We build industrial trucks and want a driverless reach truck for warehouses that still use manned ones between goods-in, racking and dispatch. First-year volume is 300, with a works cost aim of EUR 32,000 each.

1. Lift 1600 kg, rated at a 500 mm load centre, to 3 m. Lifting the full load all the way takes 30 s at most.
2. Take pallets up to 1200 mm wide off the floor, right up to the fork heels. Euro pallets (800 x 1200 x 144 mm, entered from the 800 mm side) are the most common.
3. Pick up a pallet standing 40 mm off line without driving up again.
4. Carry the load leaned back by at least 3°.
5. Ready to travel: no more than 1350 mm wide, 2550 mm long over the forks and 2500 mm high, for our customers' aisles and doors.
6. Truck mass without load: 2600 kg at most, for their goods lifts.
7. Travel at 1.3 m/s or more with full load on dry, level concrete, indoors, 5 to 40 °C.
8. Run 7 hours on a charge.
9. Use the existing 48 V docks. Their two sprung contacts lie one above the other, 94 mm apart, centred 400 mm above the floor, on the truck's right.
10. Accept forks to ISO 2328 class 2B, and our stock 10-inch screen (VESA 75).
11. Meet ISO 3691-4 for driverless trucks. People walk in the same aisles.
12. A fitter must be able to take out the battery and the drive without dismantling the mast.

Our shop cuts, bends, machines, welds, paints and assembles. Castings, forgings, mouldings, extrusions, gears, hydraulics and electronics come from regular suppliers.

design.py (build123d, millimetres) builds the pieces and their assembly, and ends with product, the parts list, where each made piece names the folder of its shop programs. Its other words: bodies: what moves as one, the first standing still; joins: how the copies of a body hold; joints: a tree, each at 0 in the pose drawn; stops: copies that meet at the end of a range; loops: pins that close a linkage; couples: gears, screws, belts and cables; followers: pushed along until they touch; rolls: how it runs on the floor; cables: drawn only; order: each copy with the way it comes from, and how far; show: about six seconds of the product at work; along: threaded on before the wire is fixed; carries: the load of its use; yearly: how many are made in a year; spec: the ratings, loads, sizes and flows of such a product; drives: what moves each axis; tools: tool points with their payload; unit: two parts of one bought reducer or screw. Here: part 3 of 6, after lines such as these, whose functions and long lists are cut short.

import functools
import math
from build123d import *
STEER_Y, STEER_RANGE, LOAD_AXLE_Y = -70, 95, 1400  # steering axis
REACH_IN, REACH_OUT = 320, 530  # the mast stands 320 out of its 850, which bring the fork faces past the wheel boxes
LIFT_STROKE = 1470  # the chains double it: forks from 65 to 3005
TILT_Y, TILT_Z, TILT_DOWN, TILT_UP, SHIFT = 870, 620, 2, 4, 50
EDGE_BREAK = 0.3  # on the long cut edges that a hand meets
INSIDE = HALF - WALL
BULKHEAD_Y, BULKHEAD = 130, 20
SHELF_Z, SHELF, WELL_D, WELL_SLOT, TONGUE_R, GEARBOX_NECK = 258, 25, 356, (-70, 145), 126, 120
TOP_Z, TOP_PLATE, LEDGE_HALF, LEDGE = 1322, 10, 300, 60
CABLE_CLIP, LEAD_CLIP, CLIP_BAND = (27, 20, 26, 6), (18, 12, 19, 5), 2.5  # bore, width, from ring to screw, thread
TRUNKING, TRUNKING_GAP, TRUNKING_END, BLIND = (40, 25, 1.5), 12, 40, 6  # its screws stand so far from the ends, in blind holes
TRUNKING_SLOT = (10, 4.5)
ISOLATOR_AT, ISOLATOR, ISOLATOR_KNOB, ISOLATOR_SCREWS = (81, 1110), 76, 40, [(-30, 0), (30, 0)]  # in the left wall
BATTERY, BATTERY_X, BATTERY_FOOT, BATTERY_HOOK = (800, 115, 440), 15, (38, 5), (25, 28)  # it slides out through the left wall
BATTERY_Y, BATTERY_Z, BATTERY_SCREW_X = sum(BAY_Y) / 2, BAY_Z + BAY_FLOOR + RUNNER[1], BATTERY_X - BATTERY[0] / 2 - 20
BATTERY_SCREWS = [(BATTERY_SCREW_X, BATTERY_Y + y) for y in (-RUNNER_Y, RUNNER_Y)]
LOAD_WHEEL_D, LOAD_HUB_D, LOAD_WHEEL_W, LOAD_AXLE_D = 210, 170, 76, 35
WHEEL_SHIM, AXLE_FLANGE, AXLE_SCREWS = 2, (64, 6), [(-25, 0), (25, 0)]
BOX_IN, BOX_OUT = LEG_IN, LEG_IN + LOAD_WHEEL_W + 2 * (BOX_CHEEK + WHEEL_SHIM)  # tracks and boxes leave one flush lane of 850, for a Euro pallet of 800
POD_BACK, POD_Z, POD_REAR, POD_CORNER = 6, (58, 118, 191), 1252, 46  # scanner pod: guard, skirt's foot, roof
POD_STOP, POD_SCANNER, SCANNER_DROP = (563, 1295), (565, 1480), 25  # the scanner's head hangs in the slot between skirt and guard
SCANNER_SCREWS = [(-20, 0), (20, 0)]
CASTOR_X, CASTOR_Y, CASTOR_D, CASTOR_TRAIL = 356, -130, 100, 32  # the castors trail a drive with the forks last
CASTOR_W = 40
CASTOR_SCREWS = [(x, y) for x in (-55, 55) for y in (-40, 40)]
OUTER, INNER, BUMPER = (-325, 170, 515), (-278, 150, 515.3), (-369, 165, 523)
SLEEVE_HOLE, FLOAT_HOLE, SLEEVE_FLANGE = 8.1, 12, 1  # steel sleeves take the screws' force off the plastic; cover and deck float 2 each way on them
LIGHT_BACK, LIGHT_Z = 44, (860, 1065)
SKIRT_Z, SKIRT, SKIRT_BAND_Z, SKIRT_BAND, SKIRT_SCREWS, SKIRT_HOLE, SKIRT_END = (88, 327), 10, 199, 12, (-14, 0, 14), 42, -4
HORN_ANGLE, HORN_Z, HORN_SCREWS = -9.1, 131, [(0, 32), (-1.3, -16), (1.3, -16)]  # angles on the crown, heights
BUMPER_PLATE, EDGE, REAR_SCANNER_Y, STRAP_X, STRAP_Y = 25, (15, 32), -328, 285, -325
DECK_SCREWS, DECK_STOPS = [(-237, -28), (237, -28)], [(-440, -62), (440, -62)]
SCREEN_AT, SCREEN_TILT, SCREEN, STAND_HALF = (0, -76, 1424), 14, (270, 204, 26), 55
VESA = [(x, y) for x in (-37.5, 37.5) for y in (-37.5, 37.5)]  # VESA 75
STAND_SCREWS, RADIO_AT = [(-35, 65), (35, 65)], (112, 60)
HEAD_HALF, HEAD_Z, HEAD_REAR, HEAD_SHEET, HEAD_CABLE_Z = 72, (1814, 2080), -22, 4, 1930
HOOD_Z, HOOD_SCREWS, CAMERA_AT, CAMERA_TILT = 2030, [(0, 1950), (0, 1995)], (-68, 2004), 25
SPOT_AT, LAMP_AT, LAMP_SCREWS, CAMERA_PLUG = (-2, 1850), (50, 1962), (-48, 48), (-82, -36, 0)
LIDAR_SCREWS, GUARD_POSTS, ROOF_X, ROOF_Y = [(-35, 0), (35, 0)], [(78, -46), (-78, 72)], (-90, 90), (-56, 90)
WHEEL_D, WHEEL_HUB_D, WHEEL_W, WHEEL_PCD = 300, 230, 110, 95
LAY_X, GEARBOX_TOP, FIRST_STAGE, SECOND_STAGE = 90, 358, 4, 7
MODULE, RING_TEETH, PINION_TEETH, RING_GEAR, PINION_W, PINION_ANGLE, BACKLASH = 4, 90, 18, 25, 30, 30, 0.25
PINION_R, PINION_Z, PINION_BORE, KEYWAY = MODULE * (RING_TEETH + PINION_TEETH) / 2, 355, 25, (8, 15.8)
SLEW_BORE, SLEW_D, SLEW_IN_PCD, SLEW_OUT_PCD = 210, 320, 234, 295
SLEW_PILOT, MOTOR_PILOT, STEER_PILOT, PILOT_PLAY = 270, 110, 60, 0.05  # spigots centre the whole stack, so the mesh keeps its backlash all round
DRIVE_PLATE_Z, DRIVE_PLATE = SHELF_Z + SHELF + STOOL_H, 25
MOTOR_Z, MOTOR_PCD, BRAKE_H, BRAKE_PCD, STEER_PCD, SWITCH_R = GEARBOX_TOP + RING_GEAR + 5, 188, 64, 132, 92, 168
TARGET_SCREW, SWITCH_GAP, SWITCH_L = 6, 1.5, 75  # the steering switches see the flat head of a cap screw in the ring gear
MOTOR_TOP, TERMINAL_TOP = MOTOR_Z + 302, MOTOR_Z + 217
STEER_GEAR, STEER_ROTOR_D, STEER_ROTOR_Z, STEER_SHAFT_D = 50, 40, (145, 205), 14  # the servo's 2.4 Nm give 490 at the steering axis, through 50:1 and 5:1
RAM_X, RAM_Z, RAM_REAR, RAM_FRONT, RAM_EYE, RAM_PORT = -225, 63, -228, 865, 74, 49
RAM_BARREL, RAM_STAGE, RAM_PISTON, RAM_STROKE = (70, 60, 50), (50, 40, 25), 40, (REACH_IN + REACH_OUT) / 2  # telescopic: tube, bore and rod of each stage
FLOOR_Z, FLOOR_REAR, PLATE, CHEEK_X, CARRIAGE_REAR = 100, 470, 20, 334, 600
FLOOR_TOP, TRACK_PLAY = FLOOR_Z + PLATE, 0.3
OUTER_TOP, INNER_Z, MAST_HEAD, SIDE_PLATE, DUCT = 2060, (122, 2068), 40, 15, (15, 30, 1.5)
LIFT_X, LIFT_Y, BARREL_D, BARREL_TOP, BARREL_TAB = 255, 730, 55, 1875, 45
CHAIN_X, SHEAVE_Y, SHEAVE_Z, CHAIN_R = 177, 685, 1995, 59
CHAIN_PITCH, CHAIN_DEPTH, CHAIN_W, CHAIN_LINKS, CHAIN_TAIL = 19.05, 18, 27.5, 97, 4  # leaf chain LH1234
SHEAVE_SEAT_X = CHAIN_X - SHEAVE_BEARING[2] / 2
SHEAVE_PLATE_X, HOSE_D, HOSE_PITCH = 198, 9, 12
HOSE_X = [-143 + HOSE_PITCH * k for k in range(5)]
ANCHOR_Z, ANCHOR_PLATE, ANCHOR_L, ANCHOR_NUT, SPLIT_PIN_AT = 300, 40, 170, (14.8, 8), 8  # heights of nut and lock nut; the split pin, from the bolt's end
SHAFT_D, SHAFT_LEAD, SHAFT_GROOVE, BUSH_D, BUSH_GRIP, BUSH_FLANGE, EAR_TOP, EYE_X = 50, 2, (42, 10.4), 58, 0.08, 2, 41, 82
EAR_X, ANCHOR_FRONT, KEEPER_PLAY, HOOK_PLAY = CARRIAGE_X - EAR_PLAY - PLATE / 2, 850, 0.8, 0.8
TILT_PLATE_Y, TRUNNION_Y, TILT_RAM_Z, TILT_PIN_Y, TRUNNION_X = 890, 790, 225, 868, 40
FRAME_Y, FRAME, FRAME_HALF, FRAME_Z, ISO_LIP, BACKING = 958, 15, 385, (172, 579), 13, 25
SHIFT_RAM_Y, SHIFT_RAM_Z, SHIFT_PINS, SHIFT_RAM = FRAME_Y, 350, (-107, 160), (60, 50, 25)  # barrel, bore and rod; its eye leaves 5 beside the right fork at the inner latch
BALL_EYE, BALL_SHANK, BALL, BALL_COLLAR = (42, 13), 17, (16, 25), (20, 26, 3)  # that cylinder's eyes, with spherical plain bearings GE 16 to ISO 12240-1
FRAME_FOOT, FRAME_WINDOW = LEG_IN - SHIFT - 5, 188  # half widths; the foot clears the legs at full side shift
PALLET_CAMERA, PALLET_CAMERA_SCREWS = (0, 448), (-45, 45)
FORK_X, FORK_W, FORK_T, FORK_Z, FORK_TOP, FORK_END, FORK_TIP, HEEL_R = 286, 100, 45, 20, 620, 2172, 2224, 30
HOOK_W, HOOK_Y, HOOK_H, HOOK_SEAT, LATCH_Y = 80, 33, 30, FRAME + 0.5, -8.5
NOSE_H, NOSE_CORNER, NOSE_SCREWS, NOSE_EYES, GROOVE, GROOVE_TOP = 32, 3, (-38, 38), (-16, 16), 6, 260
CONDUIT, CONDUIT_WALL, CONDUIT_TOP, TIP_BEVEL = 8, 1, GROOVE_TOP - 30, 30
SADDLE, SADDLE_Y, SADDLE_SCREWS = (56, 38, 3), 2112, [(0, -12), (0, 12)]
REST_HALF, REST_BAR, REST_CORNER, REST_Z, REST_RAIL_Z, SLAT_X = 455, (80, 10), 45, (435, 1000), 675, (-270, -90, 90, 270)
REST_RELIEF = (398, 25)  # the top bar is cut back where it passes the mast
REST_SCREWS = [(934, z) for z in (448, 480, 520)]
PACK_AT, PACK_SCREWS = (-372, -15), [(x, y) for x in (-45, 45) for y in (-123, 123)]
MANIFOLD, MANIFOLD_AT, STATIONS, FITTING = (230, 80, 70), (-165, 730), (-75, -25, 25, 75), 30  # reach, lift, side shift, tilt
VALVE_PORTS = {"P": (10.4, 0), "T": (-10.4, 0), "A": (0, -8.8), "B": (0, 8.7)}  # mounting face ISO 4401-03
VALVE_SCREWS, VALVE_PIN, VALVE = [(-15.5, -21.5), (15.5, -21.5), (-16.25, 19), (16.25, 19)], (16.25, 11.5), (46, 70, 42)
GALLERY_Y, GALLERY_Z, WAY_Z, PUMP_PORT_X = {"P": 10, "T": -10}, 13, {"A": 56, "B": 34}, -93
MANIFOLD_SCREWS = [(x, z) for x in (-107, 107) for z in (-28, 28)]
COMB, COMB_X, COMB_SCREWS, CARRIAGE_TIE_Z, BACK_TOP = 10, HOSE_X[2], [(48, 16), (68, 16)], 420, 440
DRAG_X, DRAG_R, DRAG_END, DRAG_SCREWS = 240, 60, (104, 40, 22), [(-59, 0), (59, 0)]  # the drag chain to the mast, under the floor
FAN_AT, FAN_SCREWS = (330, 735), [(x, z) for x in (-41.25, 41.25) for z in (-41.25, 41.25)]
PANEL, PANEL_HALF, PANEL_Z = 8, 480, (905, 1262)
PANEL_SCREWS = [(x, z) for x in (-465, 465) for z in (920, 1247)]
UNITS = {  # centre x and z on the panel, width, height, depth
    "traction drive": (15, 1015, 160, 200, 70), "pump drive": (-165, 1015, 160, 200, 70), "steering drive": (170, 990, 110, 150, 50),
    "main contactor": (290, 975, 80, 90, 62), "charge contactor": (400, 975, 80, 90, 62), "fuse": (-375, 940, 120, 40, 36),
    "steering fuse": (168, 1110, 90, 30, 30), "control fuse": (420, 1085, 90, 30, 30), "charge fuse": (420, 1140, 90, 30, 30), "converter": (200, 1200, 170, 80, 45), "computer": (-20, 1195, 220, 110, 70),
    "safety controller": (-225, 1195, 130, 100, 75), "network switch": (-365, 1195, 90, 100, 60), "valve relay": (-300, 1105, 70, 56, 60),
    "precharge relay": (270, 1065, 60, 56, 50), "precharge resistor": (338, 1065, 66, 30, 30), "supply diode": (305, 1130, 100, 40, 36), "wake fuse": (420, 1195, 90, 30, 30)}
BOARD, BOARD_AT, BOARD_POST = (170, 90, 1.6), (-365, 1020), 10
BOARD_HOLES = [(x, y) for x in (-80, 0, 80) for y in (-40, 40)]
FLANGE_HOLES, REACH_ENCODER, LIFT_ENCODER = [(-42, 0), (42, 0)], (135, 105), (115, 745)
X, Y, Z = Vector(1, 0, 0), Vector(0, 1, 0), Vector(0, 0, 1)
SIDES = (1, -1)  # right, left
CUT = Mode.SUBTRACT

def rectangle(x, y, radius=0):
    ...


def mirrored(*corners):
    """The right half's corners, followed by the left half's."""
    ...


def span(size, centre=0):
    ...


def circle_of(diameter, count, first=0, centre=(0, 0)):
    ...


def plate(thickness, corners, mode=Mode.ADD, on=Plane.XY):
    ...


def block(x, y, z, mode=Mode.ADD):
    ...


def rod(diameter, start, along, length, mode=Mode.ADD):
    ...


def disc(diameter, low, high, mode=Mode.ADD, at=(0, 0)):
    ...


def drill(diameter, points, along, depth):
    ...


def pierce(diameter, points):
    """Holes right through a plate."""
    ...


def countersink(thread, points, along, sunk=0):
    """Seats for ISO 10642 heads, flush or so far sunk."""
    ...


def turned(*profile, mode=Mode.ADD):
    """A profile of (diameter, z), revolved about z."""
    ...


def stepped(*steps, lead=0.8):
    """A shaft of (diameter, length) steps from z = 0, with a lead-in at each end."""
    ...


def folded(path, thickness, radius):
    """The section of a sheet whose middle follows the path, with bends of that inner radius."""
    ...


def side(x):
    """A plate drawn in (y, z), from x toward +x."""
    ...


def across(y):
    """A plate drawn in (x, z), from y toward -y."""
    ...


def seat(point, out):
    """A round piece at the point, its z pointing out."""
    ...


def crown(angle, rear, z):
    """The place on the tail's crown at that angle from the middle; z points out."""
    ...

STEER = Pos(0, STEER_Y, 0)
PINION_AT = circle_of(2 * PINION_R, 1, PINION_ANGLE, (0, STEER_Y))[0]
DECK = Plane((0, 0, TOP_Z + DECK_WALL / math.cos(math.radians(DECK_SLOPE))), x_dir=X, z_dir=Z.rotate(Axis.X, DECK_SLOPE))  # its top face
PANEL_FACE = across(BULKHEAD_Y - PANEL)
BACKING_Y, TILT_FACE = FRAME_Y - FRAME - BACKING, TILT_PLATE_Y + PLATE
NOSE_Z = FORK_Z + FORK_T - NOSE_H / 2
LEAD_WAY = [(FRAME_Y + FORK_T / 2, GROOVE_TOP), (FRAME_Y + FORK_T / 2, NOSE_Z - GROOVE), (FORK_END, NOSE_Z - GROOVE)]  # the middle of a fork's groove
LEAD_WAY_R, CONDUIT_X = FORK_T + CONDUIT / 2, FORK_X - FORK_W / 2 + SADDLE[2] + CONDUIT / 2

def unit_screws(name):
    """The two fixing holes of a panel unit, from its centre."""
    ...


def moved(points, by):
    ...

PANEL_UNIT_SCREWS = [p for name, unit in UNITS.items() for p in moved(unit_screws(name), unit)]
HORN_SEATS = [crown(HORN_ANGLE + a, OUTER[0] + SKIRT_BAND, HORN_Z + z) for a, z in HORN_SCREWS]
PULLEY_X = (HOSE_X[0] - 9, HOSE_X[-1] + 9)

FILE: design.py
def make_upper_bar():
    low, high = REST_Z[0] + 1, FRAME_Z[1] - ISO_LIP
    with BuildPart() as bar:
        plate(BACKING, mirrored((170, 480), (190, low), (FRAME_HALF, low), (FRAME_HALF, high)))
        for s in SIDES:
            drill(10, [(s * FRAME_HALF, z, FRAME_Y - FRAME - y) for y, z in REST_SCREWS], -X * s, 26)
    return bar.part


def make_lower_bar():
    with BuildPart() as bar:
        block(span(2 * FRAME_FOOT), span(35), span(BACKING))
    return bar.part


def make_shift_eye():
    y, z = FRAME_Y - FRAME, FRAME_Z[1] - ISO_LIP
    with BuildPart() as eye:
        plate(PLATE, [(y, z), (y, TILT_Z + 36), (TILT_Y - 44, TILT_Z + 48, 30), (TILT_Y - 44, TILT_Z - 42, 30), (BACKING_Y, z)])
        pierce(BUSH_D, [(TILT_Y, TILT_Z)])
    return eye.part


def make_fork(s):
    """Forged with an upset heel; hooks to ISO 2328 class 2B. The conduit of the sensors' leads lies sunk in its inner flank."""
    face, top, low = FRAME_Y + FORK_T, FORK_Z + FORK_T, FRAME_Z[0] - HOOK_PLAY
    hook = [(0, 0), (0, HOOK_H), (-HOOK_Y, HOOK_H), (-HOOK_Y, 1 - ISO_LIP), (-HOOK_SEAT, 1 - ISO_LIP), (-HOOK_SEAT, 0)]
    inner, depth = Plane.YZ.offset(-s * FORK_W / 2), CONDUIT + SADDLE[2]
    with BuildPart() as fork:
        plate(FORK_W, [(FRAME_Y, FORK_TOP), (FRAME_Y, FORK_Z, FORK_T), (FORK_END - TIP_BEVEL, FORK_Z), (FORK_END, top - NOSE_H), (FORK_END, top), (face, top, HEEL_R), (face, FORK_TOP)], on=Plane.YZ.offset(-FORK_W / 2))
        for z, up in ((FRAME_Z[1], 1), (low, -1)):
            plate(HOOK_W, [(FRAME_Y + y, z + up * h) for y, h in hook], on=Plane.YZ.offset(-HOOK_W / 2))
        plate(2 * depth, folded(LEAD_WAY, CONDUIT + 0.2, LEAD_WAY_R - CONDUIT / 2 - 0.1), CUT, inner.offset(-depth))
        plate(2 * SADDLE[2], rectangle(span(SADDLE[0] + 0.6, SADDLE_Y), span(SADDLE[1] + 0.6, NOSE_Z - GROOVE), 5), CUT, inner.offset(-SADDLE[2]))
        drill(4, [(s * (SADDLE[2] - FORK_W / 2), *p) for p in moved(SADDLE_SCREWS, (SADDLE_Y, NOSE_Z - GROOVE))], X * s, 9)
        drill(12, [(0, FRAME_Y + LATCH_Y, FRAME_Z[1])], Z, HOOK_H)
        drill(8, [(x, FORK_END, NOSE_Z + 5) for x in NOSE_SCREWS], -Y, 22)
    return fork.part


def make_fork_conduit():
    """Square tube, bonded into the fork's groove."""
    bore, way = CONDUIT - 2 * CONDUIT_WALL, [(LEAD_WAY[0][0], CONDUIT_TOP), *LEAD_WAY[1:]]
    with BuildPart() as conduit:
        plate(CONDUIT, folded(way, CONDUIT, LEAD_WAY_R - CONDUIT / 2), on=Plane.YZ.offset(-CONDUIT / 2))
        plate(bore, folded(way, bore, LEAD_WAY_R - bore / 2), CUT, Plane.YZ.offset(-bore / 2))
    return conduit.part


def make_conduit_bush():
    """Lines the conduit's mouth and grips both leads."""
    bore = CONDUIT - 2 * CONDUIT_WALL
    with BuildPart() as bush:
        block(span(CONDUIT), span(CONDUIT), (0, 6))
        block(span(bore), span(bore), (-4, 0))
        plate(10, rectangle(span(5.2), span(2.6), 1.2), CUT, Plane.XY.offset(-4))
    return bush.part


def make_conduit_saddle():
    """Flush in the fork's flank; it holds the conduit's front end."""
    with BuildPart() as saddle:
        plate(SADDLE[2], rectangle(span(SADDLE[0]), span(SADDLE[1]), 5))
        pierce(4.5, SADDLE_SCREWS)
        countersink(4, [(*p, SADDLE[2]) for p in SADDLE_SCREWS], -Z)
    return saddle.part


def make_fork_nose():
    length = FORK_TIP - FORK_END
    with BuildPart() as nose:
        plate(length, rectangle(span(FORK_W), span(NOSE_H), NOSE_CORNER))
        pierce(9, [(x, 5) for x in NOSE_SCREWS])
        countersink(8, [(x, 5, length) for x in NOSE_SCREWS], -Z)
        pierce(12, [(x, -GROOVE) for x in NOSE_EYES])
        block(span(FORK_W), span(GROOVE, -GROOVE), (0, GROOVE + 1), CUT)  # the cable's way to the groove
    return nose.part

def make_rest_hoop(edge=EDGE_BREAK):
    x, (width, thickness) = REST_HALF - REST_BAR[1] / 2, REST_BAR
    with BuildPart() as hoop:
        plate(width, folded(mirrored((x, REST_Z[0]), (x, REST_Z[1] - thickness / 2)), thickness, REST_CORNER), on=Plane.XZ.offset(-FRAME_Y - FORK_T))
        back, (half, depth) = FRAME_Y + FORK_T - width, REST_RELIEF
        plate(2 * thickness, mirrored((half + depth, back - depth), (half - depth, back + depth, 20)), CUT, Plane.XY.offset(REST_Z[1] - 1.5 * thickness))
        if edge:
            rims = [face for face in hoop.faces() if abs(face.normal_at().Y) > 0.5]
            chamfer([e for face in rims for e in face.edges() if sum(e in other.edges() for other in rims) == 1 and (e @ 0.5).Z > REST_Z[0] + edge], edge)
        drill(11, [(-REST_HALF, *p) for p in REST_SCREWS], X, 2 * REST_HALF)
    return hoop.part


def make_rest_rail():
    with BuildPart() as rail:
        block(span(2 * (REST_HALF - REST_BAR[1])), span(REST_BAR[0] - 10), (0, REST_BAR[1]))
    return rail.part


def make_rest_slat():
    with BuildPart() as slat:
        block(span(8), span(35), (0, REST_Z[1] - REST_RAIL_Z - 2 * REST_BAR[1]))
    return slat.part


def make_rest_post():
    with BuildPart() as post:
        plate(PLATE, [(BACKING_Y - 4, 355, 5), (FRAME_Y + 4, 355, 5), (FRAME_Y + 4, REST_RAIL_Z), (BACKING_Y - 4, REST_RAIL_Z)])
        pierce(11, REST_SCREWS)
    return post.part


def make_rest_spacer():
    with BuildPart() as spacer:
        block(span(40, REST_SCREWS[0][0] + 4), span(100, REST_Z[0] + 50), (0, REST_HALF - REST_BAR[1] - FRAME_HALF - PLATE))
        pierce(11, REST_SCREWS)
    return spacer.part


def make_rest_arm():
    """Reaches back beside the mast as the flag for the fork-down switch."""
    y = FRAME_Y + FORK_T - REST_BAR[0]
    with BuildPart() as arm:
        plate(REST_BAR[1], [(y, REST_Z[0]), (y, 490), (752, 490, 5), (752, 615, 5), (682, 615, 5), (682, REST_Z[0], 5)])
    return arm.part


# ================================================================ hydraulics and electrics
# A pump gallery and a tank gallery run under four valves, one for each function, all shut without current.
# The lift's is seated: it lifts through a load check, and lowers by a coil of its own at a compensated rate.
WAYS = [(x, port) for x in STATIONS for port in WAY_Z if (x, port) != (STATIONS[1], "B")]  # the lift cylinders are single-acting
GALLERY_ENDS = [((s * MANIFOLD[0] / 2, y, GALLERY_Z), X * s) for y in GALLERY_Y.values() for s in SIDES[::-1]]
PUMP_PORT, TANK_PORT = ((PUMP_PORT_X, MANIFOLD[1] / 2, GALLERY_Z), Y), GALLERY_ENDS[2]
SENSOR_PORT = ((STATIONS[1], MANIFOLD[1] / 2, WAY_Z["A"]), Y)
PORTS = [*[((x, -MANIFOLD[1] / 2, WAY_Z[port]), -Y) for x, port in WAYS], PUMP_PORT, TANK_PORT]  # mouth, the way out
PLUGGED = [end for end in GALLERY_ENDS if end is not TANK_PORT]


def valve_port(station, port):
    return Vector(station + VALVE_PORTS[port][0], VALVE_PORTS[port][1], MANIFOLD[2])


def make_manifold():
    width, height, depth = MANIFOLD
    with BuildPart() as manifold:
        block(span(width), span(height), (0, depth))
        pierce(6.6, MANIFOLD_SCREWS)
        drill(5, [(station + x, y, depth) for station in STATIONS for x, y in VALVE_SCREWS], -Z, 10)
        drill(4, [(station + VALVE_PIN[0], VALVE_PIN[1], depth) for station in STATIONS], -Z, 4)
        drill(10, [mouth for mouth, _ in GALLERY_ENDS[::2]], X, width)
        for port, y in GALLERY_Y.items():
            slant = Vector(0, y, GALLERY_Z - depth)
            drill(7, [valve_port(station, port) - slant.normalized() for station in STATIONS], slant, slant.length + 1)
        for (station, port), (mouth, out) in zip(WAYS, PORTS):
            drill(7, [valve_port(station, port)], -Z, depth - WAY_Z[port] + 4)
            drill(6, [mouth], -out, height / 2 + VALVE_PORTS[port][1])
        drill(8, [PUMP_PORT[0]], -Y, height / 2 - GALLERY_Y["P"])
        drill(4, [SENSOR_PORT[0]], -Y, height / 2 - VALVE_PORTS["A"][1])
        for mouth, out in [*PORTS, *PLUGGED, SENSOR_PORT]:
            drill(12, [mouth], -out, 15)  # ISO 9974 ports M12 x 1.5, sealed on the milled faces
    return manifold.part


def make_hose_comb():
    """Four hoses and a cable snap into it."""
    row = [(x - COMB_X, 0) for x in HOSE_X]
    with BuildPart() as comb:
        plate(COMB, rectangle((row[0][0] - 10, COMB_SCREWS[1][0] + 10), (-6, 26), 3))
        pierce(HOSE_D - 0.4, row)
        for x, _ in row:
            block(span(7, x), (-10, 0), (0, COMB), CUT)
        pierce(SLEEVE_HOLE, COMB_SCREWS)
    return comb.part


def make_panel():
    with BuildPart() as panel:
        plate(PANEL, rectangle(span(2 * PANEL_HALF), PANEL_Z, 8))
        pierce(9, PANEL_SCREWS)
        pierce(5, PANEL_UNIT_SCREWS)
        pierce(3, moved(BOARD_HOLES, BOARD_AT))
    return panel.part


def make_valve_board():
    with BuildPart() as board:
        plate(BOARD[2], rectangle(span(BOARD[0]), span(BOARD[1])))
        pierce(3.2, BOARD_HOLES)
    return board.part


# ================================================================ standard parts
CAP_HEADS = {3: 5.5, 4: 7, 5: 8.5, 6: 10, 8: 13, 10: 16, 12: 18, 16: 24, 20: 30}
PITCHES = {3: 0.5, 4: 0.7, 5: 0.8, 6: 1, 8: 1.25, 10: 1.5, 12: 1.75, 16: 2, 20: 2.5}


def hexagon(flats, low, high, mode=Mode.ADD):
    plate(high - low, circle_of(flats / math.cos(math.radians(30)), 6), mode, Plane.XY.offset(low))


@functools.cache
def make_screw(standard, d, length):
    """ISO 4762 cap, ISO 7380 button, ISO 10642 countersunk or ISO 4026 set screw."""
    tip = [(0, -length), (d - 1.2, -length), (d, 0.6 - length)]
    heads = {"ISO4762": [(d, 0), (CAP_HEADS[d], 0), (CAP_HEADS[d], 0.9 * d), (CAP_HEADS[d] - 0.2 * d, d), (0, d)],
             "ISO7380": [(d, 0), (1.75 * d, 0), (1.75 * d, 0.1 * d), (1.45 * d, 0.33 * d), (0.8 * d, 0.55 * d), (0, 0.55 * d)],
             "ISO10642": [(d, -0.62 * d), (2.24 * d, 0), (0, 0)], "ISO4026": [(d, 0), (0, 0)]}
    top, flats = heads[standard][-1][1], (0.8 if standard == "ISO4762" else 0.55) * d
    with BuildPart() as screw:
        turned(*tip, *heads[standard])
        hexagon(flats, top - 0.4 * d, top, CUT)
    return screw.part


def make_nut(d, flats, height):
    with BuildPart() as nut:
        hexagon(flats, 0, height)
        pierce(d, [(0, 0)])
    return nut.part


def make_ring(bore, outside, width):
    """Bush, spacer, shim, bearing ring or press-on tyre, from z = 0."""
    with BuildPart() as ring:
        turned(*rectangle((bore, outside), (0, width)))
    return ring.part


def make_sleeve(length):
    """Flanged spacer sleeve; the screw's head bears on z = 0."""
    with BuildPart() as sleeve:
        turned((6.2, 0), (16, 0), (16, -SLEEVE_FLANGE), (8, -SLEEVE_FLANGE), (8, -SLEEVE_FLANGE - length), (6.2, -SLEEVE_FLANGE - length))
    return sleeve.part


def make_bush():
    """Flanged, chamfered inside and out; the bore is drawn as it is once pressed in."""
    bore, outside = SHAFT_D + 0.1, BUSH_D + BUSH_GRIP
    with BuildPart() as bush:
        turned((bore + 2, -BUSH_FLANGE), (BUSH_D + 8, -BUSH_FLANGE), (BUSH_D + 8, 0), (outside, 0), (outside, PLATE - 1), (outside - 1, PLATE), (bore + 2, PLATE), (bore, PLATE - 1), (bore, 1 - BUSH_FLANGE))
    return bush.part


def make_cable_clip(bore, width, tab, screw):
    """DIN 3016 clip with a rubber lining; its ring lies along y."""
    middle = bore / 2 + CLIP_BAND
    with BuildPart() as clip:
        rod(2 * middle, (0, -width / 2, middle), Y, width)
        block((0, tab + screw + 2), span(width), (0, CLIP_BAND))
        rod(bore, (0, -width / 2, middle), Y, width, CUT)
        pierce(1.1 * screw, [(tab, 0)])
    return clip.part


def make_trunking(ends, screws_at):
    """It lies along y on z = 0; leads are pressed in between its lips. The first screw locates it, the others stand in slots."""
    (width, height, wall), length = TRUNKING, ends[1] - ends[0]
    with BuildPart() as trunking:
        block(span(width), (0, length), (0, height))
        block(span(width - 2 * wall), (0, length), (wall, height - wall), CUT)
        block(span(TRUNKING_GAP), (0, length), (wall, height), CUT)
        first, *others = [(0, along - ends[0]) for along in screws_at]
        pierce(TRUNKING_SLOT[1], [first])
        with BuildSketch(), Locations(*others):
            SlotOverall(*TRUNKING_SLOT, rotation=90)
        extrude(amount=wall, mode=CUT)
    return trunking.part


def make_dowel(d, length):
    with BuildPart() as dowel:
        stepped((d, length), lead=d / 10)
    return dowel.part


# Split pin ISO 1234 4 x 25; it is drawn as supplied, and its legs are bent once it is in
SPLIT_PIN_D = 3.6  # diameter over both legs
SPLIT_PIN_L = 25  # length from the eye's foot to the end of the short leg
SPLIT_PIN_C = 7.1  # width of the eye
SPLIT_PIN_B = 8  # height of the eye
SPLIT_PIN_A = 4  # the long leg beyond the short one


def make_split_pin_pin():
    gap = 0.01 * SPLIT_PIN_D  # half the play between the legs
    r = (SPLIT_PIN_C - SPLIT_PIN_D) / 2 + gap  # inside of the eye
    h = SPLIT_PIN_B - SPLIT_PIN_C / 2  # its centre
    r_foot = (h * h + gap * gap - r * r) / (2 * (r - gap))
    x, z = (r_foot + gap) * r / (r_foot + r), r_foot * h / (r_foot + r)
    with BuildPart() as pin:
        for side, length in ((1, SPLIT_PIN_L + SPLIT_PIN_A), (-1, SPLIT_PIN_L)):
            with BuildSketch() as section:  # half-round wire, the flat inside
                Circle(SPLIT_PIN_D / 2)
                with Locations((side * (gap - SPLIT_PIN_D), 0)):
                    Rectangle(2 * SPLIT_PIN_D, 2 * SPLIT_PIN_D, mode=Mode.SUBTRACT)
            extrude(amount=-length)
        with BuildLine(Plane.XZ):
            foot = TangentArc((-gap, 0), (-x, z), tangent=(0, 1))
            eye = TangentArc((-x, z), (x, z), tangent=foot % 1)
            TangentArc((x, z), (gap, 0), tangent=eye % 1)
        sweep(section.sketch)
    return pin.part


def make_drag_end():
    """The drag chain's end link; hoses and cables are tied down in it."""
    width, length, height = DRAG_END
    with BuildPart() as end:
        plate(4, rectangle(span(width + 28), span(length), 4))
        block(span(width), span(length), (0, height))
        block(span(width - 16), span(length), span(height - 8, height / 2), CUT)
        pierce(5.5, DRAG_SCREWS)
    return end.part


def make_bearing_ring(bore, outside, width, inner):
    """One ring of a sealed ball bearing; the race is drawn as a tongue in a groove."""
    race = bore + 0.33 * (outside - bore)
    with BuildPart() as ring:
        if inner:
            turned(*rectangle((bore, race), (0, width)))
            turned(*rectangle((race - 1, race + 8), span(width / 2, width / 2)))
        else:
            turned(*rectangle((race + 0.1, outside), (0, width)))
            turned(*rectangle((race - 1, race + 8.1), span(width / 2 + 0.1, width / 2)), mode=CUT)
    return ring.part


def make_circlip():
    """DIN 472 80 x 2.5, sprung into its groove."""
    with BuildPart() as clip:
        disc(83.5, 0, 2.5)
        disc(72, 0, 2.5, CUT, (0, -1.4))
        block(span(24), (-39, -33), (0, 2.5))
        block(span(10), (-45, 0), (0, 2.5), CUT)
        pierce(3, [(s * 8, -36) for s in SIDES])
    return clip.part


def make_pin_clip():
    """DIN 471 22 x 1.2."""
    with BuildPart() as clip:
        disc(25.5, 0, 1.2, at=(0, 0.55))
        block(span(11.6), (-14.7, -10), (0, 1.2))
        block(span(3.6), (-16, 0), (0, 1.2), CUT)
        pierce(21, [(0, 0)])
        pierce(2, [(s * 3.8, -12.5) for s in SIDES])
    return clip.part


def make_stiff_nut(d, flats, height, collar):
    """ISO 7040, with a nylon insert."""
    with BuildPart() as nut:
        hexagon(flats, 0, height)
        turned((0, height), (0.94 * flats, height), (0.8 * flats, height + collar), (0, height + collar))
        pierce(d, [(0, 0)])
    return nut.part


def make_tube_plug(width, height, wall):
    with BuildPart() as plug:
        plate(1.5, rectangle(span(width), span(height), 2 * wall))
        plate(12, rectangle(span(width - 2 * wall), span(height - 2 * wall), wall), on=Plane.XY.offset(-12))
    return plug.part


def make_grommet(hole, wall):
    """The wall's face lies on z = 0."""
    with BuildPart() as grommet:
        turned((hole - 4, 2), (hole + 4, 2), (hole + 4, 0), (hole, 0), (hole, -wall), (hole + 2, -wall), (hole - 1, -wall - 3), (hole - 4, -wall - 3))
    return grommet.part


def make_tyre(bore, outside, width):
    with BuildPart() as tyre:
        turned((bore, -width / 2), (outside, -width / 2, 6), (outside, width / 2, 6), (bore, width / 2))
    return tyre.part


def roller_seat(roller):
    """Where a combined bearing's ring begins and ends, and its inner race's diameter."""
    outside, width, height, pin, _ = roller
    end = height - round(outside / 27, 1)
    return end - width, end, pin + 10


def make_roller(roller):
    """The ring of a combined bearing; it takes the radial load, and goes on once the pin is welded and coated."""
    start, end, race = roller_seat(roller)
    with BuildPart() as ring:
        turned((race + 8.4, start), (roller[0], start, 2), (roller[0], end, 3), (race + 8.4, end), (race + 8.4, end - 3.05), (race + 0.06, end - 3.05), (race + 0.06, start + 3.05), (race + 8.4, start + 3.05))
    return ring.part


def make_roller_pin(roller):
    """Its weld pin, from the plate's face on z = 0."""
    *_, d, length = roller
    start, end, race = roller_seat(roller)
    with BuildPart() as pin:
        turned((0, -length), (d - 2, -length), (d, 1 - length), (d, 0), (race + 8, 0), (race + 8, start + 3), (race, start + 3), (race, end - 3), (race - 14, end - 3), (race - 14, 2), (0, 2))
    return pin.part


def make_side_roller(roller):
    _, _, height, d, _ = roller
    _, end, race = roller_seat(roller)
    with BuildPart() as cover:
        turned((0, 2.5), (race - 14.05, 2.5), (race - 14.05, end - 3), (race + 8, end - 3), (race + 8, end), (0, end))
        rod(0.6 * d, (0, -9, height - 0.3 * d), Y, 18)
    return cover.part


def make_standoff():
    with BuildPart() as standoff:
        hexagon(5.5, 0, BOARD_POST)
        disc(3, -5, 0)
        disc(3, 2, BOARD_POST, CUT)
    return standoff.part


# ================================================================ bought units: drive
def spigot(bore, root, tip):
    """A pilot along z for that bore, with a lead-in at its tip."""
    d = bore - PILOT_PLAY
    turned((0, root), (d, root), (d, tip - math.copysign(1, tip - root)), (d - 2, tip), (0, tip))


def make_gearbox():
    with BuildPart() as case:
        disc(264, 308, GEARBOX_TOP)
        disc(164, 308, GEARBOX_TOP, at=(LAY_X, 0))
        spigot(SLEW_BORE, GEARBOX_TOP, MOTOR_Z)  # centres the ring gear and the slewing ring
        disc(MOTOR_PILOT, MOTOR_Z - 5, MOTOR_Z, CUT)
        block((60, 135), span(GEARBOX_NECK), (WHEEL_D / 2, 308))
        rod(212, (60, 0, WHEEL_D / 2), X, 75)
        rod(110, (25.1, 0, WHEEL_D / 2), X, 35)
        disc(147, 314, 336, CUT, (LAY_X, 0))  # helical stage
        disc(36.1, 314, MOTOR_Z, CUT)
        disc(28.1, 220, 314, CUT, (LAY_X, 0))
        rod(200, (72, 0, WHEEL_D / 2), X, 53, CUT)  # bevel stage
        rod(60.1, (25, 0, WHEEL_D / 2), X, 48, CUT)
        drill(10, [(*p, GEARBOX_TOP) for p in circle_of(SLEW_IN_PCD, 8, 22.5)], -Z, 21)
        drill(8, [(*p, MOTOR_Z) for p in circle_of(MOTOR_PCD, 4, 45)], -Z, 20)
    return case.part


def make_gearbox_input():
    with BuildPart() as pinion:
        disc(2 * LAY_X / (1 + FIRST_STAGE), 314.1, GEARBOX_TOP - 0.1)
        disc(22, 328, GEARBOX_TOP, CUT)
        block((0, 13.8), span(6), (328, GEARBOX_TOP), CUT)
    return pinion.part


def make_gearbox_lay_shaft():
    with BuildPart() as shaft:
        disc(143, 314.1, 335.9)
        disc(28, 222, 315)
    return shaft.part


def make_gearbox_output():
    with BuildPart() as shaft:
        stepped((49.97, 15), (130, 20), (60, 47.1), (80, 32.9), (28 * SECOND_STAGE, 16))
        drill(12, [(*p, 15) for p in circle_of(WHEEL_PCD, 5)], Z, 20)
    return shaft.part


def make_traction_stator():
    with BuildPart() as stator:
        disc(206, MOTOR_Z, MOTOR_Z + 14)
        spigot(MOTOR_PILOT, MOTOR_Z, MOTOR_Z - 4)
        disc(170, MOTOR_Z, MOTOR_TOP)
        with Locations((0, 0, MOTOR_TOP - 45)), PolarLocations(85, 18, 10):
            Box(16, 9, 60, mode=CUT)  # cooling slots of the end bell
        block(span(90), (-122, -70), (TERMINAL_TOP - 75, TERMINAL_TOP))  # terminal box
        disc(104, MOTOR_Z + 27, MOTOR_TOP - 25, CUT)
        disc(25.1, GEARBOX_TOP, MOTOR_TOP, CUT)
        drill(9, [(*p, MOTOR_Z) for p in circle_of(MOTOR_PCD, 4, 45)], Z, 14)
        drill(6, [(*p, MOTOR_TOP) for p in circle_of(BRAKE_PCD, 3, 90)], -Z, 20)
    return stator.part


def make_traction_rotor():
    with BuildPart() as rotor:
        disc(22, 330, GEARBOX_TOP + 1)
        disc(25, GEARBOX_TOP + 0.1, MOTOR_TOP + 40)
        disc(103, MOTOR_Z + 27.1, MOTOR_TOP - 25.1)
        disc(12, MOTOR_TOP, MOTOR_TOP + BRAKE_H + 25)
        block((0, 13.5), span(6), (332, 356))  # keys
        block(span(8), (0, 15.5), (MOTOR_TOP + 10, MOTOR_TOP + 34))
    return rotor.part


def make_brake_body():
    with BuildPart() as body:
        disc(148, 0, BRAKE_H)
        disc(150, 8.9, 19.1, CUT)
        for p in circle_of(BRAKE_PCD, 3, 90):
            disc(11, 0, BRAKE_H, at=p)
        disc(43, 0, BRAKE_H, CUT)
        pierce(6.4, circle_of(BRAKE_PCD, 3, 90))
        drill(4, [(x, 0, BRAKE_H) for x in (-36, 36)], -Z, 12)
    return body.part


def make_brake_disc():
    with BuildPart() as rotor:
        disc(119, 9, 19)
        disc(42, 9, 34)
        pierce(25, [(0, 0)])
        block(span(8), (0, 15.8), (0, 40), CUT)
    return rotor.part


def make_motor_encoder():
    with BuildPart() as encoder:
        plate(3, rectangle(span(84), span(20), 9))
        disc(58, 0, 36)
        disc(12.2, 0, 28, CUT)
        pierce(4.5, [(-36, 0), (36, 0)])
    return encoder.part


def make_slew_inner():
    with BuildPart() as ring:
        turned(*rectangle((SLEW_BORE, 258), (0, 35)))
        turned(*rectangle((256, 268), (14, 26)))
        pierce(11, circle_of(SLEW_IN_PCD, 8, 22.5))
    return ring.part


def make_slew_outer():
    with BuildPart() as ring:
        disc(SLEW_D, 5, 40)
        spigot(SLEW_PILOT, 40, 48)
        pierce(258.1, [(0, 0)])
        turned(*rectangle((256, 268.1), (13.95, 26.05)), mode=CUT)
        drill(12, [(*p, 40) for p in circle_of(SLEW_OUT_PCD, 12, 15)], -Z, 28)
    return ring.part


def make_steering_motor():
    """From the drive plate's top: pilot, flange, planetary gear, servo motor, encoder."""
    with BuildPart() as motor:
        spigot(STEER_PILOT, 0, -20)
        turned((0, 0), (110, 0), (110, 10), (76, 10), (76, 115), (0, 115))
        plate(125, rectangle(span(72), span(72), 14), on=Plane.XY.offset(115).rotated((0, 0, 45)))
        disc(64, 240, 275)
        disc(30.1, -20, 20, CUT)
        disc(56, 20, 40, CUT)
        disc(STEER_SHAFT_D + 0.1, 40, 240, CUT)
        disc(STEER_ROTOR_D + 1, *STEER_ROTOR_Z, CUT)
        drill(9, [(*p, 0) for p in circle_of(STEER_PCD, 4, 45)], Z, 10)
    return motor.part


def make_steering_rotor():
    """The servo's rotor; its shaft runs down to the planetary gear's sun, and up to the encoder."""
    with BuildPart() as rotor:
        disc(STEER_SHAFT_D, 40.5, 239)
        disc(STEER_ROTOR_D, STEER_ROTOR_Z[0] + 0.1, STEER_ROTOR_Z[1] - 0.1)
    return rotor.part


def make_steering_shaft():
    """The planetary gear's carrier, with its keyed output shaft."""
    low = PINION_Z - DRIVE_PLATE_Z - DRIVE_PLATE
    with BuildPart() as shaft:
        disc(24.98, low + 0.5, low + PINION_W)
        disc(30, low + PINION_W, 21)
        disc(55, 20.05, 39.95)
        block((0, 15.5), span(7.96), (low + 2, low + PINION_W - 2))
        drill(12, [(0, 0, low)], Z, 26)
    return shaft.part


def make_castor_mount():
    """From the shelf's underside: plate and spring housing."""
    with BuildPart() as mount:
        plate(10, rectangle(span(136), span(106), 10), on=Plane.XY.offset(-10))
        disc(88, -100, -10)
        disc(40.1, -100, -70, CUT)
        disc(70, -70, -55, CUT)
        pierce(11, CASTOR_SCREWS)
    return mount.part


def make_castor_fork():
    axle, inside = CASTOR_D / 2 - SHELF_Z, CASTOR_W / 2 + 0.2
    with BuildPart() as fork:
        disc(40, -101, -69)
        disc(69, -69.95, -55.05)
        disc(76, -115, -100.05)
        for x in (inside, -inside - 7):
            plate(7, [(-22, -114), (22, -114), (CASTOR_TRAIL + 20, axle - 18, 14), (CASTOR_TRAIL - 20, axle - 18, 14)], on=Plane.YZ.offset(x))
        rod(20, (-inside - 10, CASTOR_TRAIL, axle), X, 2 * inside + 20)
    return fork.part


def make_castor_wheel():
    with BuildPart() as wheel:
        turned((20.1, -CASTOR_W / 2), (CASTOR_D, -CASTOR_W / 2, 8), (CASTOR_D, CASTOR_W / 2, 8), (20.1, CASTOR_W / 2))
    return wheel.part


# ================================================================ bought units: hydraulics
def barrel(outside, bore, rod_d, low, high, room):
    """A cylinder's tube along z, with the room that its piston travels."""
    disc(outside, low, high)
    disc(bore, *room, CUT)
    disc(rod_d + 0.1, room[1], high, CUT)


def piston(bore, rod_d, low, length, end):
    disc(bore - 0.1, low, low + length)
    disc(rod_d, low + length, end)


def cross_eye(outside, bore, width, z):
    rod(outside, (-width / 2, 0, z), X, width)
    rod(bore, (-width, 0, z), X, 2 * width, CUT)


def ball_eye(z):
    """An eye across x, with the outer ring of its spherical bearing."""
    outside, width = BALL_EYE
    rod(outside, (-width / 2, 0, z), X, width)
    with Locations((0, 0, z)):
        Sphere(BALL[1] / 2 + 0.02, rotation=(0, 90, 0), mode=CUT)


def make_reach_barrel():
    with BuildPart() as tube:
        barrel(*RAM_BARREL, 20, 700, (45, 45 + RAM_PISTON + RAM_STROKE))
        cross_eye(48, 25.05, RAM_EYE, 0)
        block(span(24), (RAM_BARREL[1] / 2 + 1, RAM_PORT), (250, 320))  # port block with the load-holding valves
    return tube.part


def make_reach_stage():
    """The middle tube, which runs out before the rod."""
    low = 45 + REACH_IN
    with BuildPart() as tube:
        disc(RAM_BARREL[1] - 0.1, low, low + RAM_PISTON)
        barrel(*RAM_STAGE, low, 720 + REACH_IN, (low + 15, low + 15 + RAM_PISTON + RAM_STROKE))
    return tube.part


def make_reach_rod():
    with BuildPart() as ram:
        piston(*RAM_STAGE[1:], 60 + REACH_IN, RAM_PISTON, RAM_FRONT - RAM_REAR)
        cross_eye(48, 25.05, RAM_EYE, RAM_FRONT - RAM_REAR)
    return ram.part


def make_lift_barrel():
    top = BARREL_TOP - FLOOR_TOP
    with BuildPart() as tube:
        barrel(BARREL_D, 45, 35, 0, top, (top - 60 - 80 - LIFT_STROKE, top - 60))
        disc(30, -18, 0)
        plate(8, rectangle(span(30), (-BARREL_TAB - 15, 0), 8))
        drill(11, [(0, -BARREL_TAB, 0)], Z, 8)
    return tube.part


def make_lift_rod():
    top = BARREL_TOP - FLOOR_TOP
    with BuildPart() as ram:
        piston(45, 35, top - 60 - 80 - LIFT_STROKE, 80, INNER_Z[1] - FLOOR_TOP)
        drill(16, [(0, 0, INNER_Z[1] - FLOOR_TOP)], -Z, 32)
    return ram.part


TILT_STROKE = [round((TILT_Z - TILT_RAM_Z) * math.sin(math.radians(a)) + 0.5) for a in (TILT_DOWN, TILT_UP)]


def make_tilt_barrel():
    with BuildPart() as tube:
        rod(29.95, (-TRUNNION_X - PLATE, 0, 0), X, 2 * (TRUNNION_X + PLATE))
        rod(44, (1 - TRUNNION_X, 0, 0), X, 2 * TRUNNION_X - 2)
        barrel(76, 63, 30, -62, 38, (-50, -50 + 25 + sum(TILT_STROKE)))
    return tube.part


def make_tilt_rod():
    with BuildPart() as ram:
        piston(63, 30, -50 + TILT_STROKE[0], 25, TILT_PIN_Y - TRUNNION_Y)
        cross_eye(36, 22.1, 40, TILT_PIN_Y - TRUNNION_Y)
    return ram.part


def make_shift_barrel():
    with BuildPart() as tube:
        barrel(*SHIFT_RAM, 26, 190, (36, 36 + 28 + 2 * SHIFT))
        disc(22, BALL_SHANK, 27)
        ball_eye(0)
    return tube.part


def make_shift_rod():
    with BuildPart() as ram:
        piston(*SHIFT_RAM[1:], 36 + SHIFT, 28, SHIFT_PINS[1] - SHIFT_PINS[0] - BALL_SHANK)
        ball_eye(SHIFT_PINS[1] - SHIFT_PINS[0])
    return ram.part


def make_eye_ball(width):
    """A spherical bearing's inner ring between its two collars. The screw clamps these, and the eye swivels on the ring."""
    (bore, ball), (neck, flange, thickness) = BALL, BALL_COLLAR
    with BuildPart() as ring:
        Sphere(ball / 2)
        disc(neck, *span(width))
        for s in SIDES:
            disc(flange, *span(thickness, s * (width - thickness) / 2))
        disc(bore + 0.05, -width, width, CUT)
    return ring.part


CHAIN_FALL = (CHAIN_LINKS - CHAIN_TAIL) * CHAIN_PITCH - math.pi * CHAIN_R
CHAIN_ENDS = [(SHEAVE_Y - CHAIN_R, SHEAVE_Z - CHAIN_TAIL * CHAIN_PITCH), (SHEAVE_Y + CHAIN_R, SHEAVE_Z - CHAIN_FALL)]  # on the outer mast, on the carriage


def make_chain_anchor():
    """Its clevis pin lies along x on z = 0."""
    with BuildPart() as anchor:
        block(span(CHAIN_W), span(20), (-26, 9))
        for s in SIDES:  # each slot takes two plates of the chain
            block(span(7, s * 5.1), span(20), (-11, 9), CUT)
        rod(7.95, (-CHAIN_W / 2, 0, 0), X, CHAIN_W)
        disc(16, -ANCHOR_L, -26)
        rod(4, (0, -10, SPLIT_PIN_AT - ANCHOR_L), Y, 20, CUT)
    return anchor.part


def make_latch_pin():
    with BuildPart() as pin:
        disc(10, -38, -20)
        disc(12, -26, 0)
        hexagon(13, 0, 6)
        disc(8, 6, 16)
        disc(14, 16, 26)
    return pin.part


def make_power_pack():
    with BuildPart() as pack:
        plate(4, rectangle(span(170), span(272), 8))
        plate(330, rectangle(span(184), span(216), 20))  # tank
        block(span(130), span(130), (330, 375))  # pump flange with relief valve and filter
        disc(160, 375, 590)
        with Locations((0, 0, 555)), PolarLocations(80, 16):
            Box(14, 9, 44, mode=CUT)
        disc(36, 330, 352, at=(-40, -86))  # filler
        drill(9, [(*p, 0) for p in PACK_SCREWS], Z, 4)
    return pack.part


def make_valve():
    """Body on the ISO 4401-03 face, a coil at each end, one plug for both."""
    width, length, height = VALVE
    with BuildPart() as valve:
        block(span(width), span(length), (0, height))
        rod(35, (0, -92, height / 2), Y, 184)
        rod(20, (0, -100, height / 2), Y, 200)
        block(span(30), span(24), (height, height + 24))
        disc(3, -3, 0, at=VALVE_PIN)
        pierce(5.3, VALVE_SCREWS)
    return valve.part


def make_hose_fitting():
    with BuildPart() as fitting:
        disc(12, -12, 0)
        hexagon(17, 0, 8)
        disc(14, 8, FITTING)
        pierce(6, [(0, 0)])
    return fitting.part


def make_port_plug():
    with BuildPart() as plug:
        turned((0, -12), (12, -12), (12, 0), (17, 0), (17, 3), (0, 3))
        hexagon(6, -4, 3, CUT)
    return plug.part


def make_pressure_sensor():
    with BuildPart() as sensor:
        disc(12, -12, 0)
        hexagon(19, 0, 8)
        disc(19, 8, 45)
    return sensor.part


# ================================================================ bought units: electrics
def make_battery():
    (length, depth, height), (reach, foot) = BATTERY, BATTERY_FOOT
    stem, notch = length / 2 + BATTERY_HOOK[0], PLATE / 2 + 0.5
    with BuildPart() as battery:
        plate(foot, rectangle(span(length + 2 * reach), span(depth - 12), 8))
        plate(foot, [(stem, -notch), (stem + 8, -notch), (stem + 14, -notch - 4), (stem + 14, notch + 4), (stem + 8, notch), (stem, notch)], CUT)
        plate(height, rectangle(span(length), span(depth), 10))
        block((-length / 2 - 25, -length / 2), span(48), (250, 330))  # plug for power and signals
        block((-length / 2 - 35, -length / 2), span(16), (60, 190))  # handle
        block((-length / 2 - 25, -length / 2), span(16), (72, 178), CUT)
        drill(11, [(x - BATTERY_X, y - BATTERY_Y, 0) for x, y in BATTERY_SCREWS], Z, foot)
    return battery.part


def make_unit(name, fins=0, studs=0):
    """A unit on the electrical panel: base flange, case, cooling fins, power studs."""
    _, _, width, height, depth = UNITS[name]
    with BuildPart() as unit:
        plate(4, rectangle(span(width), span(height), 3))
        plate(depth - 8 * bool(studs), rectangle(span(width - 24), span(height), 4))
        if fins:
            with Locations((0, height / 6, depth)), GridLocations((width - 40) / fins, 0, fins, 1):
                Box(5, height / 2, 20, mode=CUT)
        for k in range(studs):
            disc(14, 4, depth, at=((k - (studs - 1) / 2) * 26, 20 - height / 2))
        pierce(5.5, unit_screws(name))
    return unit.part


def make_isolator():
    """Inside the left wall, with its lockable knob through it."""
    with BuildPart() as isolator:
        plate(45, rectangle(span(ISOLATOR), span(ISOLATOR), 6))
        disc(ISOLATOR_KNOB, -14, 0)
        block(span(10), span(ISOLATOR_KNOB - 2), (-30, -14))
        for s in SIDES:
            disc(14, 45, 55, at=(0, s * 13))
        drill(5, [(*p, 0) for p in ISOLATOR_SCREWS], Z, 12)
    return isolator.part


def make_horn():  # behind the skirt, on three feet
    back = crown(HORN_ANGLE, OUTER[0] + SKIRT_BAND + SKIRT, HORN_Z).offset(-24)
    with BuildPart() as horn:
        rod(78, back.origin, back.z_dir, 18)
        rod(40, back.origin, back.z_dir, 4, CUT)
        for foot in HORN_SEATS:
            rod(11, foot.offset(-SKIRT - 0.02).origin, -foot.z_dir, 8)
            rod(5, foot.offset(-SKIRT).origin, -foot.z_dir, 13, CUT)
    return horn.part


def make_fan_guard():
    with BuildPart() as guard:
        plate(2, rectangle(span(92), span(92), 5))
        for diameter in range(32, 90, 14):
            turned(*rectangle((diameter - 10, diameter), (0, 2)), mode=CUT)
        block(span(90), span(3), (0, 2))
        block(span(3), span(90), (0, 2))
        pierce(4.5, FAN_SCREWS)
    return guard.part

def make_fan():
    with BuildPart() as fan:
        plate(25, rectangle(span(92), span(92), 5))
        disc(88, 0, 25, CUT)
        disc(36, 0, 23)
        with PolarLocations(31, 7):
            Box(30, 3, 18, align=(Align.CENTER, Align.CENTER, Align.MIN))
        pierce(4.5, FAN_SCREWS)
    return fan.part


def make_flanged_box(width, depth, height):
    """A small unit with a foot flange and two M5 holes."""
    with BuildPart() as unit:
        plate(3, rectangle(span(98), span(depth), 5))
        plate(height, rectangle(span(width), span(depth), 6))
        pierce(5.5, FLANGE_HOLES)
    return unit.part


def make_radio():
    with BuildPart() as radio:
        add(make_flanged_box(70, 64, 76))
        disc(11, 76, 105, at=(-20, -20))
        disc(7, 105, 168, at=(-20, -20))
    return radio.part


def make_pallet_camera():
    with BuildPart() as camera:
        plate(3, rectangle(span(104), span(34), 4))
        plate(44, rectangle(span(76), span(34), 6))
        drill(20, [(x, 0, 42) for x in (-18, 18)], Z, 2)
        pierce(5.5, [(x, 0) for x in PALLET_CAMERA_SCREWS])
    return camera.part


def make_barrel_sensor(length):
    """M12 x 1 sensor, its face on z = 0."""
    with BuildPart() as sensor:
        disc(12, 0, length)
    return sensor.part


def make_scanner():
    with BuildPart() as scanner:
        plate(50, rectangle(span(60), span(60), 7))
        drill(5, [(*p, 0) for p in SCANNER_SCREWS], Z, 12)
    return scanner.part


def make_scanner_head():
    with BuildPart() as head:
        turned((0, 50), (54, 50), (50, 90, 4), (0, 90))
    return head.part


def make_lidar():
    with BuildPart() as lidar:
        turned((0, 0), (104, 0), (104, 18), (60, 18), (60, 92), (102, 92), (102, 103, 3), (0, 103))
        drill(5, [(*p, 0) for p in LIDAR_SCREWS], Z, 12)
    return lidar.part


def make_lidar_window():
    with BuildPart() as window:
        turned(*rectangle((94, 100), (18, 92)))
    return window.part


def between_cheeks(half):
    """The two bosses by which a unit hangs between cheeks, each tapped M5."""
    rod(16, (-half, 0, 0), X, 2 * half)
    for s in SIDES:
        drill(5, [(s * half, 0, 0)], -X * s, 12)


def make_tower_camera():
    with BuildPart() as camera:
        plate(90, rectangle((-48, 10), span(26), 6), on=Plane.YZ.offset(-45))
        rod(12, CAMERA_PLUG, X, 40)
        between_cheeks(HEAD_HALF - HEAD_SHEET - 3)
    return camera.part


def make_tower_camera_front():
    with BuildPart() as front:
        block(span(84), (-51, -48), span(14))
    return front.part


def make_spot_lamp():
    with BuildPart() as lamp:
        plate(58, rectangle(span(104), span(62), 28), on=Plane.XZ.offset(-20))
        plate(4, rectangle(span(86), span(46), 22), CUT, Plane.XZ.offset(34))
        between_cheeks(HEAD_HALF - HEAD_SHEET)
    return lamp.part


def make_turn_lamp():
    with BuildPart() as lamp:
        plate(4, rectangle(span(72), span(116), 5))
        plate(15, rectangle(span(48), span(80), 8))
        pierce(4.5, [(-6, z) for z in LAMP_SCREWS])
    return lamp.part


def make_side_light():
    with BuildPart() as light:
        plate(2.5, rectangle(span(22), span(LIGHT_Z[1] - LIGHT_Z[0]), 5))
        plate(1.5, rectangle(span(12), span(LIGHT_Z[1] - LIGHT_Z[0] - 14), 4), CUT, Plane.XY.offset(1))
    return light.part


def make_screen():
    width, height, depth = SCREEN
    with BuildPart() as screen:
        plate(depth, rectangle(span(width), span(height), 6), on=Plane.XY.offset(-depth))
        block(span(224), span(130, 14), (-1, 0), CUT)
        drill(4, [(*p, -depth) for p in VESA], Z, 10)
    return screen.part


def make_screen_glass():
    with BuildPart() as glass:
        block(span(224), span(130, 14), (-1, 0))
    return glass.part


def make_stop_body(collar):
    """22 mm stop button with its contacts in the barrel; it seats on its yellow collar."""
    with BuildPart() as body:
        disc(22, -42, collar)
        disc(29.5, collar, 14)
    return body.part


def make_stop_head():
    with BuildPart() as head:
        turned((0, 14), (24, 14), (24, 20), (40, 20, 1.5), (40, 39, 6), (0, 39))
    return head.part


def make_stop_collar():
    with BuildPart() as collar:
        turned((22, 0), (66, 0), (66, 3), (50, 8), (22, 8))
    return collar.part


def make_stop_guard():
    with BuildPart() as guard:
        turned((22, 0), (72, 0), (72, 36, 2), (60, 36, 2), (60, 8), (22, 8))
        block(span(100), span(20), (12, 40), CUT)
    return guard.part


def make_button():
    with BuildPart() as button:
        turned((0, -30), (16, -30), (16, 0), (20, 0), (20, 6, 1.5), (13, 6), (13, 11, 2), (0, 11))
    return button.part


def make_key_switch():
    with BuildPart() as switch:
        turned((0, -42), (22, -42), (22, 0), (30, 0), (30, 9, 1.5), (19, 9), (19, 10), (0, 10))
        block(span(2), span(8), (10, 24))
        plate(2, rectangle(span(24), (22, 42), 7), on=Plane.YZ.offset(-1))
        rod(5, (-1, 0, 37), X, 2, CUT)
    return switch.part


def make_dome_aerial():
    with BuildPart() as aerial:
        turned((0, -22), (22, -22), (22, 0), (46, 0), (46, 20, 9), (0, 22))
    return aerial.part


# ================================================================ screws: standard, thread, length, where their heads bear
def facing(points, z, out=Z):
    return [seat((*p, z), out) for p in points]


def on_face(place, points, z=0, out=1):
    return [place * seat((*p, z), Z * out) for p in points]


def both_sides(x, points, way=1):
    return [seat((s * x, *p), X * s * way) for s in SIDES for p in points]


def right_and_left(points):
    return [(s * x, y) for s in SIDES for x, y in points]


RAM_PINS = [(RAM_REAR, RAM_Z), (RAM_FRONT, RAM_Z)]
RAM_LUG_X = RAM_EYE / 2 + 1 + PLATE
AXLE, SHEAVE = (LOAD_AXLE_Y, LOAD_WHEEL_D / 2), (SHEAVE_Y, SHEAVE_Z)
AXLES = [Plane((s * (BOX_OUT + AXLE_FLANGE[1]), *AXLE), x_dir=Y, z_dir=-X * s).location for s in SIDES]
END_PLATES = [*[seat((RAM_X - RAM_LUG_X, *p), -X) for p in RAM_PINS], seat((*PINION_AT, PINION_Z), -Z),
              seat((SHEAVE_SEAT_X, *SHEAVE), -X), seat((PULLEY_X[1] + 0.2, *SHEAVE), X)]
DRIVE_TOP, SLEW_Z = DRIVE_PLATE_Z + DRIVE_PLATE, GEARBOX_TOP + RING_GEAR
SWITCH_Z = SLEW_Z + TARGET_SCREW + SWITCH_GAP  # the steering switches' faces; a cap screw's head is as high as its thread is thick
WHEEL = STEER * Plane((0, 0, WHEEL_D / 2), x_dir=Y, z_dir=X).location
CASTORS = [Pos(s * CASTOR_X, CASTOR_Y, SHELF_Z) for s in SIDES]
SCANNERS = [Pos(0, REAR_SCANNER_Y, SKIRT_Z[0]), *[Pos(s * POD_SCANNER[0], POD_SCANNER[1], POD_Z[2] - SCANNER_DROP) * Rot(0, 180, 0) for s in SIDES]]
STOPS = [*[DECK.location * Pos(*p) for p in DECK_STOPS], *[Pos(s * POD_STOP[0], POD_STOP[1], POD_Z[2] + 4) * Rot(0, 0, -s * 45) for s in SIDES]]
LAMPS = [Plane((s * HEAD_HALF, *LAMP_AT), x_dir=Y, z_dir=X * s).location for s in SIDES]
TOWER_CAMERA = Pos(0, *CAMERA_AT) * Rot(CAMERA_TILT, 0, 0)
NOSES = [Plane((s * FORK_X, FORK_END, NOSE_Z), x_dir=-X, z_dir=Y).location for s in SIDES]
ENCODERS = [Pos(*REACH_ENCODER, SHELF_Z) * Rot(0, 180, 0), Pos(*LIFT_ENCODER, FLOOR_TOP)]
ISOLATOR_PLACE, FAN_GUARD = side(-INSIDE) * Pos(*ISOLATOR_AT), across(BULKHEAD_Y + BULKHEAD + 2) * Pos(*FAN_AT)
RADIO, BOARD_PLACE = Pos(*RADIO_AT, TOP_Z), PANEL_FACE * Pos(*BOARD_AT)
PALLET_CAMERA_PLACE = Plane((PALLET_CAMERA[0], TILT_FACE, PALLET_CAMERA[1]), x_dir=X, z_dir=Y).location
